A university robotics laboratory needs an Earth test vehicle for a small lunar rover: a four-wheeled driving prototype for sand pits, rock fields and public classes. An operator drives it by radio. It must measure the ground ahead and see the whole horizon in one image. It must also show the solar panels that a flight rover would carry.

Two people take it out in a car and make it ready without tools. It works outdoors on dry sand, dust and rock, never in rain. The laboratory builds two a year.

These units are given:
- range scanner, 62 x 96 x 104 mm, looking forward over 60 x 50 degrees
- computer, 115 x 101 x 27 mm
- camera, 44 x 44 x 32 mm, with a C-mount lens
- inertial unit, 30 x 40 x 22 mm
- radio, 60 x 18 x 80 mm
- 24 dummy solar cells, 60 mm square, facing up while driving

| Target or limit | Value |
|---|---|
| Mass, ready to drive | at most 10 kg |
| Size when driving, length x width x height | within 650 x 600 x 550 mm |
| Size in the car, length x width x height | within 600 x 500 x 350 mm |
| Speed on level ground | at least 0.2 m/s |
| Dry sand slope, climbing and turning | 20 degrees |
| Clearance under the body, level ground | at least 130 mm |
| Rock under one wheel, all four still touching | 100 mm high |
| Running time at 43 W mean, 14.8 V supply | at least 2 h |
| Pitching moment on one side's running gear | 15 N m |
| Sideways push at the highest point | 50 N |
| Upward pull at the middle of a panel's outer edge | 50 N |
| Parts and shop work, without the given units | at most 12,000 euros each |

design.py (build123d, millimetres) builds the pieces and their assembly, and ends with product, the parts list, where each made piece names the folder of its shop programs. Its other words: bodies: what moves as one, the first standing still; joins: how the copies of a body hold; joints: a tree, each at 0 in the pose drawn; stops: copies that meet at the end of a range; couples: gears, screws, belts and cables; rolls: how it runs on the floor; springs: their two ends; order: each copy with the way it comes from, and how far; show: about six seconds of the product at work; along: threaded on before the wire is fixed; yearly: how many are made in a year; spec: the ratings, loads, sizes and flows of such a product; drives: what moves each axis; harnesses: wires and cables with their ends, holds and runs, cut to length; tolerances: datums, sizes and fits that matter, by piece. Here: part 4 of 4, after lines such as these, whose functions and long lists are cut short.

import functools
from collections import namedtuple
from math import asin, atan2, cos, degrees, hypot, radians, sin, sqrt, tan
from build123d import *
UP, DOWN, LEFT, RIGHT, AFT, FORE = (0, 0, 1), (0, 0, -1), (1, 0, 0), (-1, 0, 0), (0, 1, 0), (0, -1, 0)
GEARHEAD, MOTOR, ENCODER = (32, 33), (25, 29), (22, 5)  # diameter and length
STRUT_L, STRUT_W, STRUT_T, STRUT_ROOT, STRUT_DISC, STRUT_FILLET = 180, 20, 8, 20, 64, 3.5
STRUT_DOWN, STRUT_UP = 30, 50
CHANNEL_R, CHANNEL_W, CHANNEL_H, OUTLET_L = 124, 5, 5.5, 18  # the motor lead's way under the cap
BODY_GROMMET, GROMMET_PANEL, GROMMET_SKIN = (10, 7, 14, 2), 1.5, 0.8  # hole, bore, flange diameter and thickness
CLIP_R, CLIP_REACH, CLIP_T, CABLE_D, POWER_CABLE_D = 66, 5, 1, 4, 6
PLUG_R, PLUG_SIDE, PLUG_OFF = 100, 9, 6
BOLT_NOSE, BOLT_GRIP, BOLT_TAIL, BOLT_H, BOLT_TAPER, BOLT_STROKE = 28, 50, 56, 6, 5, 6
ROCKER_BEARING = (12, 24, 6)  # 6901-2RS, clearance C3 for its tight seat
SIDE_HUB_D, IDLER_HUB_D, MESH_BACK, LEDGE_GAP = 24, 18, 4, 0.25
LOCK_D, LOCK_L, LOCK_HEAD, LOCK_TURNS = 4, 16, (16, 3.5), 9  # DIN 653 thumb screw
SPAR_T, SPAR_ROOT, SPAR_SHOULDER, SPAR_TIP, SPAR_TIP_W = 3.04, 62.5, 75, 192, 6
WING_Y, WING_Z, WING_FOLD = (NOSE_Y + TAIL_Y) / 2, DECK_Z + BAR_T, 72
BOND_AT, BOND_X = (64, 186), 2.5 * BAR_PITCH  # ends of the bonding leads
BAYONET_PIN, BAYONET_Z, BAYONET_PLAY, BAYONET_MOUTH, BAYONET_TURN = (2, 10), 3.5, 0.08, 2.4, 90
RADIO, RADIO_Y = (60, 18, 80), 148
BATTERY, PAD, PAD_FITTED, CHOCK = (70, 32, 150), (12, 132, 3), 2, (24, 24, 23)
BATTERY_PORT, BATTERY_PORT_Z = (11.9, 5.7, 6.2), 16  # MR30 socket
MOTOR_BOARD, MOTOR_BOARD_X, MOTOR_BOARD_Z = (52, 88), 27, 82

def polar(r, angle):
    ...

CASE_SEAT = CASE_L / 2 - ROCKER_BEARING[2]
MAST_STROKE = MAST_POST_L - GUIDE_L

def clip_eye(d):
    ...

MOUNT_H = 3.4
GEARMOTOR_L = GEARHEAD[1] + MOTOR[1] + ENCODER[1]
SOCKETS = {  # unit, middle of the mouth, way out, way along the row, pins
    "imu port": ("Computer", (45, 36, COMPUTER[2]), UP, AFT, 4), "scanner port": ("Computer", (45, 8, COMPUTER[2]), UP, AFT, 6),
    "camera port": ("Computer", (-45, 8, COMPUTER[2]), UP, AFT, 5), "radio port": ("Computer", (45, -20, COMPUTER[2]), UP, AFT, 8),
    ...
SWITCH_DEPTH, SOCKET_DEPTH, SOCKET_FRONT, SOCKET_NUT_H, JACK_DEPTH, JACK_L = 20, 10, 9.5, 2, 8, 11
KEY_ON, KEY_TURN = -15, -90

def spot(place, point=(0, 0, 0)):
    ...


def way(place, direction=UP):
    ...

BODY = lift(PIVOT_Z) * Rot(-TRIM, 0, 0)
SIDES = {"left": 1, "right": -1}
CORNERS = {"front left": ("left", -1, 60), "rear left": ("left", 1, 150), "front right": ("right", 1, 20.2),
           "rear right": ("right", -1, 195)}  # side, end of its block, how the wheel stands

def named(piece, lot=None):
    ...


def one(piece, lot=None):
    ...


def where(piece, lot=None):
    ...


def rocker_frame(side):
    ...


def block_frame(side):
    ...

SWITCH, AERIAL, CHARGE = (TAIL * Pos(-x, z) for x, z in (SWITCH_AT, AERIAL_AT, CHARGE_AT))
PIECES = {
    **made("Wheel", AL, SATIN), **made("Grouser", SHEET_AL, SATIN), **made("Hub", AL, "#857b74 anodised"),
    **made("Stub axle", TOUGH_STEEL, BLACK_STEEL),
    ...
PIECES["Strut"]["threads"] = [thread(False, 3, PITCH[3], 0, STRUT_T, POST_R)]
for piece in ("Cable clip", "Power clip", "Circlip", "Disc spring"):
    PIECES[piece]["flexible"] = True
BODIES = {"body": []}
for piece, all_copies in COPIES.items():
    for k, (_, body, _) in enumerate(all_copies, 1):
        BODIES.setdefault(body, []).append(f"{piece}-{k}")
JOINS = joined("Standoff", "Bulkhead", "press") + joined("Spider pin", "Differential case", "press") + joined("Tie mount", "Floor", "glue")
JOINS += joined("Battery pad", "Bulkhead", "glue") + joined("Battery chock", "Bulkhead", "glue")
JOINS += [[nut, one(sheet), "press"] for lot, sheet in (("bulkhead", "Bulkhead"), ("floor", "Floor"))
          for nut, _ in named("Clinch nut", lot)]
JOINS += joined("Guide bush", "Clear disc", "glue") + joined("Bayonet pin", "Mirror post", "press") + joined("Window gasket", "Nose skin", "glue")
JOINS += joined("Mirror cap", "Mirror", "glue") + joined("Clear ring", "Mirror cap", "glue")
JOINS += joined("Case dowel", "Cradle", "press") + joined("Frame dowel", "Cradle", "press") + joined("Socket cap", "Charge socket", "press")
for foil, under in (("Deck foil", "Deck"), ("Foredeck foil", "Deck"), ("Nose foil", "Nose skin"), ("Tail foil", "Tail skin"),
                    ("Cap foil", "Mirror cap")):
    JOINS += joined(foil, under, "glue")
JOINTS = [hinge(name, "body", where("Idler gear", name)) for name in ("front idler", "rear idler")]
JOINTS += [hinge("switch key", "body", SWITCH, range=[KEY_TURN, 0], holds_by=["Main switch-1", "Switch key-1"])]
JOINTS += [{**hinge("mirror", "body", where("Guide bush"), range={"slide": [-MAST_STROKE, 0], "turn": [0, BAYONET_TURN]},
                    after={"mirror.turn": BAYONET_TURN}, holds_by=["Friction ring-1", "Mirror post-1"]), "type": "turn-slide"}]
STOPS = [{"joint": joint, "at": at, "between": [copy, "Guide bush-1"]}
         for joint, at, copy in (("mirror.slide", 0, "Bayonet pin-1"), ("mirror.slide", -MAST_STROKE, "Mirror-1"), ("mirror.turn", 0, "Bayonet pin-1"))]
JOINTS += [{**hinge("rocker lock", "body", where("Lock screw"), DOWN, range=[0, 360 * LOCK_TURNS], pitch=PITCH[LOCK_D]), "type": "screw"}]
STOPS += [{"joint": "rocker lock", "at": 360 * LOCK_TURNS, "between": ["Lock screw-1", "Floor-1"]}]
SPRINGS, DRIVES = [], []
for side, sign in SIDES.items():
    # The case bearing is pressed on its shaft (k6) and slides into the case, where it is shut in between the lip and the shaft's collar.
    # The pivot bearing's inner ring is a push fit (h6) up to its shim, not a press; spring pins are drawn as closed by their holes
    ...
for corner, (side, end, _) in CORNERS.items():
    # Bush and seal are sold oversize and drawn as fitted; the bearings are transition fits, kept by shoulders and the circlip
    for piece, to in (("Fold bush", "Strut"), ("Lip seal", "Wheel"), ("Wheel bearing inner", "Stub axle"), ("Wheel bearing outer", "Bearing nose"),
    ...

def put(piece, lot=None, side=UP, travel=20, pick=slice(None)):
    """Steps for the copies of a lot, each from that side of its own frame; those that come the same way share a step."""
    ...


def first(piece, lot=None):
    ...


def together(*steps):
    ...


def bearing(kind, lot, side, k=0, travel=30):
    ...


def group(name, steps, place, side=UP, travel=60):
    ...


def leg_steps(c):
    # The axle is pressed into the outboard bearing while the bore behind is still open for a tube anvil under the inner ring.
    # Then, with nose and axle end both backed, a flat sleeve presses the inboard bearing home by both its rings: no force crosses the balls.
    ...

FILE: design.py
def rocker_steps(side):
    mine, block = [c for c in CORNERS if CORNERS[c][0] == side], block_frame(side)
    steps = first("Rocker cover", side)
    for c in mine:
        steps += put("Fold pin", c, UP, 30) + put("Disc seat", c, DOWN) + put("Disc spring", c, DOWN)
    steps += put("Pressure plate", side, DOWN)
    for c in mine:
        steps += put("Friction washer", c, DOWN, pick=slice(1, 2)) + group(f"{c} leg", leg_steps(c), block, DOWN)
        steps += put("Friction washer", c, DOWN, pick=slice(1))
    steps += put("Rocker plate", side, DOWN) + put("Cover screw", side, UP, 30)
    # The spring is hooked on one post and stretched to the other, not moved in straight
    return steps + put("Deployment spring", side, RIGHT)


def wheel_steps(c):
    steps = first("Wheel", c) + put("Lip seal", c) + put("Hub", c) + put("Hub screw", c) + put("Grouser", c) + put("Grouser screw", c)
    return group(f"{c} wheel", steps, where("Wheel", c), UP, 110) + put("Hub set screw", c)


def skin_steps(skin, foil, lot, side, more=()):
    return group(f"{lot or 'foiled'} {skin.lower()}", first(skin, lot) + put(foil, lot, side) + list(more), where(skin, lot), side, 22)


# The idlers stand on the case's floor while the spider pin goes in. Each side gear is set down behind its place, slid into mesh and timed;
# a feeler between hub and floor backs it while its pin is driven.
CASE_STEPS = first("Differential case")
CASE_STEPS += [{"put": [copy], "from": way(BODY), "travel": 50} for copy, _ in named("Idler gear")] + put("Spider pin", travel=70)
CASE_STEPS += [{"put": [copy], "path": [way(place, (0, 0, MESH_BACK)), way(BODY, (0, 0, 50))]} for copy, place in named("Side gear")]
for side, sign in SIDES.items():
    # On the bench, the shaft stands on the anvil and a sleeve presses the case bearing on by its inner ring.
    shaft = first("Half shaft", side) + put("Stop collar", side, (0, 0, sign), 50) + put("Collar pin", side, UP, 30)
    shaft += bearing("Case", side, DOWN, travel=40)
    CASE_STEPS += group(f"{side} shaft", shaft, rocker_frame(side), UP, 90) + put("Gear pin", side, UP, 40)

ORDER = first("Floor") + put("Clinch nut", "floor") + put("Side rail", "bottom") + put("Floor screw", "rails") + put("Tie mount")
ORDER += group("dowelled cradle", first("Cradle") + put("Case dowel"), BODY) + put("Frame dowel", travel=25)
ORDER += group("differential", CASE_STEPS, BODY) + put("Case screw")
ORDER += put("Nose frame") + put("Tail frame") + put("Side rail", "knee") + put("Rail screw", "lower")
for side in SIDES:
    pivot = first("Pivot plate", side) + bearing("Pivot", side, DOWN) + put("Body grommet", side)
    ORDER += put("Shaft shim", side, travel=40) + group(f"{side} pivot", pivot, rocker_frame(side))
    ORDER += put("Cradle screw", side, travel=25) + put("Pivot screw", side)
    ORDER += put("Cable clip", side) + put("Power clip", side) + put("Clip screw", side)

SENSOR_STEPS = first("Differential lid") + put("Inertial unit") + put("Unit screw", "imu")
ORDER += group("sensors", SENSOR_STEPS, BODY) + put("Unit screw", "lid") + put("Computer") + put("Radio")

BULKHEAD_STEPS = first("Bulkhead") + put("Standoff") + put("Clinch nut", "bulkhead") + put("Battery pad", side=DOWN, travel=40)
BULKHEAD_STEPS += put("Battery chock", side=AFT, travel=40) + put("Power board") + put("Motor board") + put("Unit screw", "boards")
UPPER_STEPS = first("Laser scanner") + put("Scanner plate") + put("Unit screw", "scanner") + put("Top rail", side=AFT) + put("Unit screw", "plate")
UPPER_STEPS += group("electronics", BULKHEAD_STEPS, BODY, DOWN) + put("Unit screw", "bulkhead")
UPPER_STEPS += put("Battery strap", side=DOWN, travel=40) + put("Unit screw", "strap")
ORDER += group("upper frame", UPPER_STEPS, BODY, UP, 180) + put("Rail screw", "top") + put("Floor screw", "units")
for side in SIDES:
    ORDER += group(f"{side} rocker", rocker_steps(side), rocker_frame(side)) + put("Rocker pin", side, UP, 30)

TAIL_STEPS = put("Main switch", side=DOWN) + put("Switch nut") + put("Charge socket", side=DOWN) + put("Socket nut") + put("Socket cap")
TAIL_STEPS += put("Antenna jack", side=DOWN) + put("Jack nut")
ORDER += skin_steps("Tail skin", "Tail foil", None, DOWN, TAIL_STEPS)
ORDER += put("Skin screw", "tail") + [{**put("Switch key", travel=25)[0], "turn": {"at": spot(SWITCH), "axis": way(SWITCH), "angle": KEY_TURN}}]
ORDER += put("Battery", side=DOWN, travel=160) + put("Battery hatch", side=DOWN) + put("Floor screw", "hatch")
ORDER += put("Antenna") + skin_steps("Nose skin", "Nose foil", None, UP, put("Window gasket", side=DOWN)) + put("Skin screw", "nose")
CAMERA_STEPS = first("Camera") + put("Camera lens") + put("Camera barrel", travel=60) + put("Camera screw")
DECK_STEPS = first("Deck") + put("Deck foil") + put("Foredeck foil") + group("camera", CAMERA_STEPS, BODY, DOWN)
DECK_STEPS += put("Mast foot") + put("Mast screw", travel=25)
ORDER += group("deck", DECK_STEPS, BODY, UP, 140) + put("Skin screw", "deck") + put("Hinge bar") + put("Lock screw")
for side, sign in SIDES.items():
    for skin, foil in (("Front skirt", "Front skirt foil"), ("Rear skirt", "Rear skirt foil"), (f"{side.title()} side skin", "Side foil")):
        ORDER += skin_steps(skin, foil, side, (0, 0, sign))
    hinges = [step for k in (0, 1) for step in together(*(put(leaf, side, pick=slice(k, k + 1)) for leaf in ("Hinge wing leaf", "Hinge deck leaf")))]
    wing = first("Wing", side) + put("Dummy cell", side) + put("Wing edge rib", side, DOWN) + put("Wing end rib", side, DOWN)
    wing += put("Wing spar", side, DOWN) + hinges + put("Wing screw", side)
    ORDER += put("Skin screw", side) + put("Knee screw", side) + group(f"{side} wing", wing, BODY)
    ORDER += put("Hinge screw", side) + put("Bond screw", side) + put("Panel nut", side)

# The friction ring is pinched and tucked into its groove, not pushed in straight
MIRROR_STEPS = first("Mirror post") + put("Mirror") + put("Mirror spacer") + put("Mirror cap") + put("Mirror screw", travel=40) + put("Cap foil")
MIRROR_STEPS += put("Clear ring", side=DOWN, travel=120)
GUIDE_STEPS = first("Clear disc") + put("Guide bush", side=DOWN, travel=30) + put("Guide nut") + put("Friction ring", side=DOWN) + put("Lens hood")
GUIDE_STEPS += group("mirror", MIRROR_STEPS, BODY) + put("Bayonet pin")
ORDER += group("mast", first("Lens tube") + group("mirror guide", GUIDE_STEPS, BODY), BODY) + put("Thumb screw")
for corner in CORNERS:
    ORDER += wheel_steps(corner)


# ---------------------------------------------------------------- wiring
# 14.8 V, 10 A fuse:  battery > Battery lead > power board > Switch leads > main switch > power board; 8.5 A at most, in AWG16.
# 16.8 V, 2 A:        the pack's own CC/CV charger > keyed socket > Charge lead > blocking diode and 3 A fuse; the third pin is the pack's thermistor.
# 14.8 V, 5 A a side: power board relay (16 A, precharged; it holds while the computer pulses RUN, and the red key cuts it too) > drive link >
#                     motor board > its two bridges and their brake relays.
# 14.8 V, 0.5 A fuse: main switch > drive link > motor board's converter, and its divider that measures the pack, drives on or off.
# 12 V, 2 A fuse:     power board converter (3 A, low dropout) > Computer lead > computer, which feeds the scanner and the radio (12 V),
#                     the camera and the inertial unit (5 V).
# 5 V, 60 mA:         converter on each motor board > its controller, bus port and two encoders.
# Each motor (12 V by pulse width, 1 A rated) has a DRV8871 bridge that limits at 1.8 A, and each encoder two inputs,
# on the motor board of its side, through its motor lead and wheel lead, which part at a plug on the strut.
# Without drive power a relay's back contacts short each motor, which brakes it. There are no fans, and the wings' cells are dummies.

def inside(*points):
    return [spot(BODY, p) for p in points]


def terminal(copy, place, by, at=(0, 0, 0), out=UP, **more):
    return {"on": copy, "by": by, "at": spot(place, at), "out": way(place, out), **more}


def port(name):
    piece, at, out, row, pins = SOCKETS[name]
    return terminal(*named(piece)[0], f"JST PH {pins}", at, out, row=way(where(piece), row))


def header(board, ref, **more):
    return {"board": board, "ref": ref, **more}


def in_clip(copy, place, d=CABLE_D):
    return {"by": copy, "at": spot(place, (0, *clip_eye(d))), "along": way(place, LEFT)}


def lug(copy, place, out):
    return terminal(copy, place, "ring M3", out=out, row=way(place))


def harness(name, after, start, end, via, wires, cover=None, **holds):
    """From end a to end b; a wire is net, size, amps and, unless they count up from 1, its two pins."""
    rows = [[net, *(f"{e}.{pin}" for e, pin in zip("ab", pins or (k, k))), size, amps] for k, (net, size, amps, *pins) in enumerate(wires, 1)]
    run = ["a", *via, "b"]
    return {"name": name, "after": after, "ends": {"a": start, "b": end}, "holds": holds, "runs": [{"via": run, "cover": cover} if cover else run],
            "wires": rows}


def data_lead(name, unit_end, via, kind, d, cores, after=None, **holds):
    cable = {"kind": kind, "d": d, "from": "a", "to": "b", "cores": [[net, str(k), str(k), colour, amps]
                                                                     for k, (net, colour, amps) in enumerate(cores, 1)]}
    return {**harness(name, after or FRAME_SHUT, port(unit_end), port(f"{unit_end} port"), via, [], **holds), "cables": [cable]}


POWER, FRAME_SHUT, TAIL_SHUT = one("Power board"), one("Floor screw", "units"), one("Skin screw", "tail")
USB = [("+5V", "red", 0.2), ("D-", "white", 0.01), ("D+", "green", 0.01), ("GND", "black", 0.2)]
ETHERNET = [("+12V", "blue", 0.35), ("GND", "brown", 0.35), ("TX+", "white", 0.01), ("TX-", "orange", 0.01), ("RX+", "grey", 0.01),
            ("RX-", "green", 0.01)]
BUS = [("BUS_A", "AWG26 silicone yellow", 0.03), ("BUS_B", "AWG26 silicone green", 0.03)]
MOST_AMPS, THERMISTOR = 8.5, ("NTC", "AWG22 silicone white", 0.001)
HARNESSES = [
    harness("Battery lead", TAIL_SHUT,
            terminal(*named("Battery")[0], "MR30", (-BATTERY[0] / 2, 0, BATTERY_PORT_Z), RIGHT, row=way(BODY)), header(POWER, "J1"),
            [150, *inside((-66, 108, 2), (-70, 88, 12), (-68, 58, 12), (-57, 44, 11))],
            [("VBAT", "AWG16 silicone red", MOST_AMPS), ("GND", "AWG16 silicone black", MOST_AMPS), THERMISTOR]),
    harness("Switch leads", TAIL_SHUT, terminal(*named("Main switch")[0], "screw", (0, 0, -SWITCH_DEPTH), DOWN, row=way(SWITCH, LEFT), pitch=10),
            header(POWER, "J2"), [105, "rail", 100, *inside((-70, 42, 26), (-42, 42, 28))],
            [("VFUSED", "AWG16 silicone red", MOST_AMPS), ("VSW", "AWG16 silicone orange", MOST_AMPS)],
            rail=in_clip(*named("Power clip")[0], POWER_CABLE_D)),
    harness("Charge lead", TAIL_SHUT, terminal(*named("Charge socket")[0], "solder", (0, 0, -SOCKET_DEPTH), DOWN, row=way(CHARGE, LEFT), pitch=3),
            header(POWER, "J3"), [140, *inside((-74, 100, -14), (-69, 64, -5), (-58, 55, -3))],
            [("VCHG", "AWG22 silicone red", 2), ("GND", "AWG22 silicone black", 2), THERMISTOR], "twisted"),
    harness("Computer lead", FRAME_SHUT, header(POWER, "J6"), port("supply port"),
            [115, *inside((-34, 52, -6), (-66, 32, 10)), "rail", 80, *inside((-68, -44, 26))],
            [("VCOMP", "AWG26 silicone red", 0.7)] * 2 + [("GND", "AWG26 silicone black", 0.7)] * 2 + BUS + [("RUN", "AWG26 silicone white", 0.01)],
            "twisted", rail=in_clip(*named("Cable clip", "right")[0])),
    data_lead("Camera lead", "camera", [118, *inside((-44, -24, 42), (-45, -66, 34))], "4x0.08 screened twisted-pair cable", 2.8,
              USB + [("SHIELD", "grey", 0)], one("Skin screw", "deck")),
    data_lead("Inertial lead", "imu", [65, *inside((54, -48, 28))], "4x0.08 screened twisted-pair cable", 2.8, USB),
    data_lead("Scanner lead", "scanner", [140, *inside((38, -28, 56), (54, -56, 54), (47, -80, 30))], "6x0.14 twisted-pair cable", 4.5, ETHERNET),
    data_lead("Radio lead", "radio", [150, *inside((38, 142, 76), (70, 115, 40)), "aft", 71, "fore", 140, *inside((78, -70, 27), (58, -104, 30))],
              "8x0.08 twisted-pair cable", 3.9, ETHERNET + ETHERNET[:2],
              fore=in_clip(*named("Cable clip", "left")[0]), aft=in_clip(*named("Cable clip", "left")[1])),
    {**harness("Antenna lead", TAIL_SHUT, terminal(*named("Antenna jack")[0], "lead", (0, 0, -JACK_DEPTH), DOWN),
               terminal(*named("Radio")[0], "U.FL", (RADIO[0] / 2, 0, 60), LEFT, exit=way(BODY, DOWN)),
               [75, *inside((52, 144, 0))], []), "cables": [{"kind": "coax 1.13", "d": 1.13, "from": "a", "to": "b"}]},
]
for (side, sign), (board, _), ref, address in zip(SIDES.items(), named("Motor board"), ("J5", "J4"),
                                                  ([], [("GND>SIDE", "AWG26 silicone white", 0.01)])):
    wires = [(f"V{side.upper()}>VMOT", "AWG24 silicone red", 1.8)] * 2 + [("GND", "AWG24 silicone black", 1.8)] * 2 + BUS
    wires += [("VLOGIC", "AWG26 silicone orange", 0.05)] + address
    HARNESSES.append(harness(f"{side.title()} drive link", FRAME_SHUT, header(POWER, ref, keyed=f"labelled {side}"),
                             header(board, "J1", keyed=f"labelled {side}"),
                             [95, *inside((sign * MOTOR_BOARD_X, 42, 62))], wires, "twisted"))
    screws = named("Bond screw", side)
    for end, place, on_wing, on_bar in zip((-1, 1), ("Front", "Rear"), screws, screws[2:]):
        arch = inside((sign * 34, WING_Y + end * (BOND_AT[1] - 12), WING_Z + 7))
        HARNESSES.append(harness(f"{place} {side} wing bond", on_bar[0], lug(*on_wing, (-sign, 0, 0)), lug(*on_bar, (0, end, 0)), [60, *arch],
                                 [("CHASSIS", "AWG20 silicone black", 0)]))

for corner, (side, end, _) in CORNERS.items():
    sign, rear, (mount, on_floor) = SIDES[side], end == SIDES[side], named("Tie mount", corner)[0]
    n, strut, plug_x = 2 + rear, where("Strut", corner), sign * MOTOR_BOARD_X + (11 if rear else -11)
    cores = [(f"OUT1_{n}", "red", 1), (f"OUT2_{n}", "black", 1), ("GND", "green", 0.02), ("+5V", "blue", 0.02),
             (f"A_{n}", "yellow", 0.01), (f"B_{n}", "white", 0.01)]
    wires = [(net, f"AWG26 silicone {colour}", amps) for net, colour, amps in cores]
    seal, in_wall = named("Body grommet", side)[end < 0]
    rise = [(sign * 36, 52, 4), (plug_x, 50, 44)] if rear else [(sign * 54, 30, -4), (sign * 42, 36, 22), (plug_x, 48, 50)]
    motor_lead, wheel_lead = f"{corner.capitalize()} motor lead", f"{corner.capitalize()} wheel lead"
    joint = strut * Pos(PLUG_R, -end * PLUG_SIDE, -PLUG_OFF)
    plug, socket = ({"by": "Micro-Fit 2x3", "body": f"{corner} strut", "at": spot(joint), "out": way(joint, out), "row": way(joint, AFT), "mates": mate}
                    for out, mate in ((LEFT, f"{wheel_lead}.a"), (RIGHT, f"{motor_lead}.b")))
    # The motor lead lies in the strut's channel under the cap; a bead of silicone holds it there and shuts out sand.
    up_strut = 90 + end * (90 - STRUT_DOWN)
    tail = terminal(*named("Gearmotor", corner)[0], "lead", (*polar(ENCODER[0] / 2, up_strut), 0.5 - GEARMOTOR_L), (*polar(0.87, up_strut), -0.5))
    bead = {"by": "glue", "on": one("Strut", corner), "at": spot(strut, (STRUT_L - STRUT_DISC / 2, 0, CHANNEL_H / 2)), "along": way(strut, LEFT)}
    HARNESSES.append(harness(motor_lead, f"@{corner} bushed strut", tail, {**plug, "fitted_in_place": True, "after": one("Rocker pin", side)},
                             [46, spot(strut, (STRUT_L - 13, 0, STRUT_T - 0.5)), "channel", 44], wires, "braid", channel=bead))
    HARNESSES.append(harness(wheel_lead, one("Rocker pin", side), {**socket, "fitted_in_place": True},
                             header(named("Motor board")[sign < 0][0], f"J{n}", keyed=f"labelled {corner}"),
                             [27, "root", 90, "wall", 48 if rear else 60, "floor", 110 if rear else 130, *inside(*rise)], wires, "braid",
                             root=in_clip(*named("Cable clip", corner)[0]),
                             wall={"by": seal, "at": spot(in_wall, (0, 0, BODY_GROMMET[3] - GROMMET_SKIN / 2)), "along": way(in_wall)},
                             floor={"tie": mount, "at": spot(on_floor, (0, 0, MOUNT_H + CABLE_D / 2)), "along": way(on_floor, LEFT)}))
# A spare lead that carries nothing: both its lugs are parked under screws of the same housing
HARNESSES.append(harness("Spare yellow lead", one("Rocker pin", "left"), lug(*named("Housing screw", "front left")[2], (*polar(1, 200), 0)),
                         lug(*named("Housing screw", "front left")[1], (*polar(1, 290), 0)),
                         [70, spot(where("Strut", "front left"), (STRUT_L - 32, 48, -6))], [("CHASSIS", "AWG26 silicone yellow", 0)]))

product = {
    "name": "Moonraker four-wheeled lunar rover prototype",
    "yearly": 2,
    "pieces": PIECES,
    "bodies": BODIES,
    "joins": JOINS,
    "joints": JOINTS,
    "stops": STOPS,
    "springs": SPRINGS,
    # Each idler meshes with both side gears; the fourth mesh, rear idler to left gear, is not listed
    "couples": [{"follows": "front idler", "drive": "right rocker", "ratio": 1, "between": ["Idler gear-1", "Side gear-2"]},
                {"follows": "rear idler", "drive": "right rocker", "ratio": 1, "between": ["Idler gear-2", "Side gear-2"]},
                {"follows": "left rocker", "drive": "front idler", "ratio": -1, "between": ["Side gear-1", "Idler gear-1"]}],
    "drives": DRIVES,
    "rolls": {"along": FORE, "wheels": [[f"{corner} wheel", *(copy for copy, _ in named("Grouser", corner))] for corner in CORNERS]},
    "harnesses": HARNESSES,
    "order": ORDER,
    # Under the case bearing, which is pressed on: from the nominal size to the top of k6
    "tolerances": {"Half shaft": {"features": [{"at": [ROCKER_BEARING[0] / 2, 0, CASE_SEAT + ROCKER_BEARING[2] / 2], "size": [0, 0.012], "ra": 0.8}]}},
    "show": [{"move": {"roll": 400}, "seconds": 2},
             {"move": {"right rocker": 12}, "seconds": 1},
             {"move": {"right rocker": -12}, "seconds": 1},
             {"move": {"right rocker": 0, "mirror.turn": BAYONET_TURN}, "seconds": 0.5},
             {"move": {"mirror.slide": -MAST_STROKE, "rocker lock": 360 * LOCK_TURNS, **{f"{side} wing": WING_FOLD for side in SIDES},
                       **{f"{corner} lock": BOLT_STROKE for corner in CORNERS}}, "seconds": 1},
             {"move": {f"{corner} fold": STRUT_DOWN + STRUT_UP for corner in CORNERS}, "seconds": 1.5},
             {"move": {f"{corner} lock": 0 for corner in CORNERS}, "seconds": 0.3}],
    "spec": {"size": [595, 578, 491], "grams": 10000, "volts": 14.8, "watts": 43, "run_hours": 2, "use": "outdoor",
             "loads": [{"joint": "right rocker", "newton_metres": 15},
                       {"on": "Mirror cap-1", "newtons": 50, "way": LEFT, "at": spot(where("Cap foil"))},
                       {"on": "Wing-1", "newtons": 50, "way": UP, "at": spot(BODY, (SPAR_TIP, WING_Y, WING_Z))}]},
}
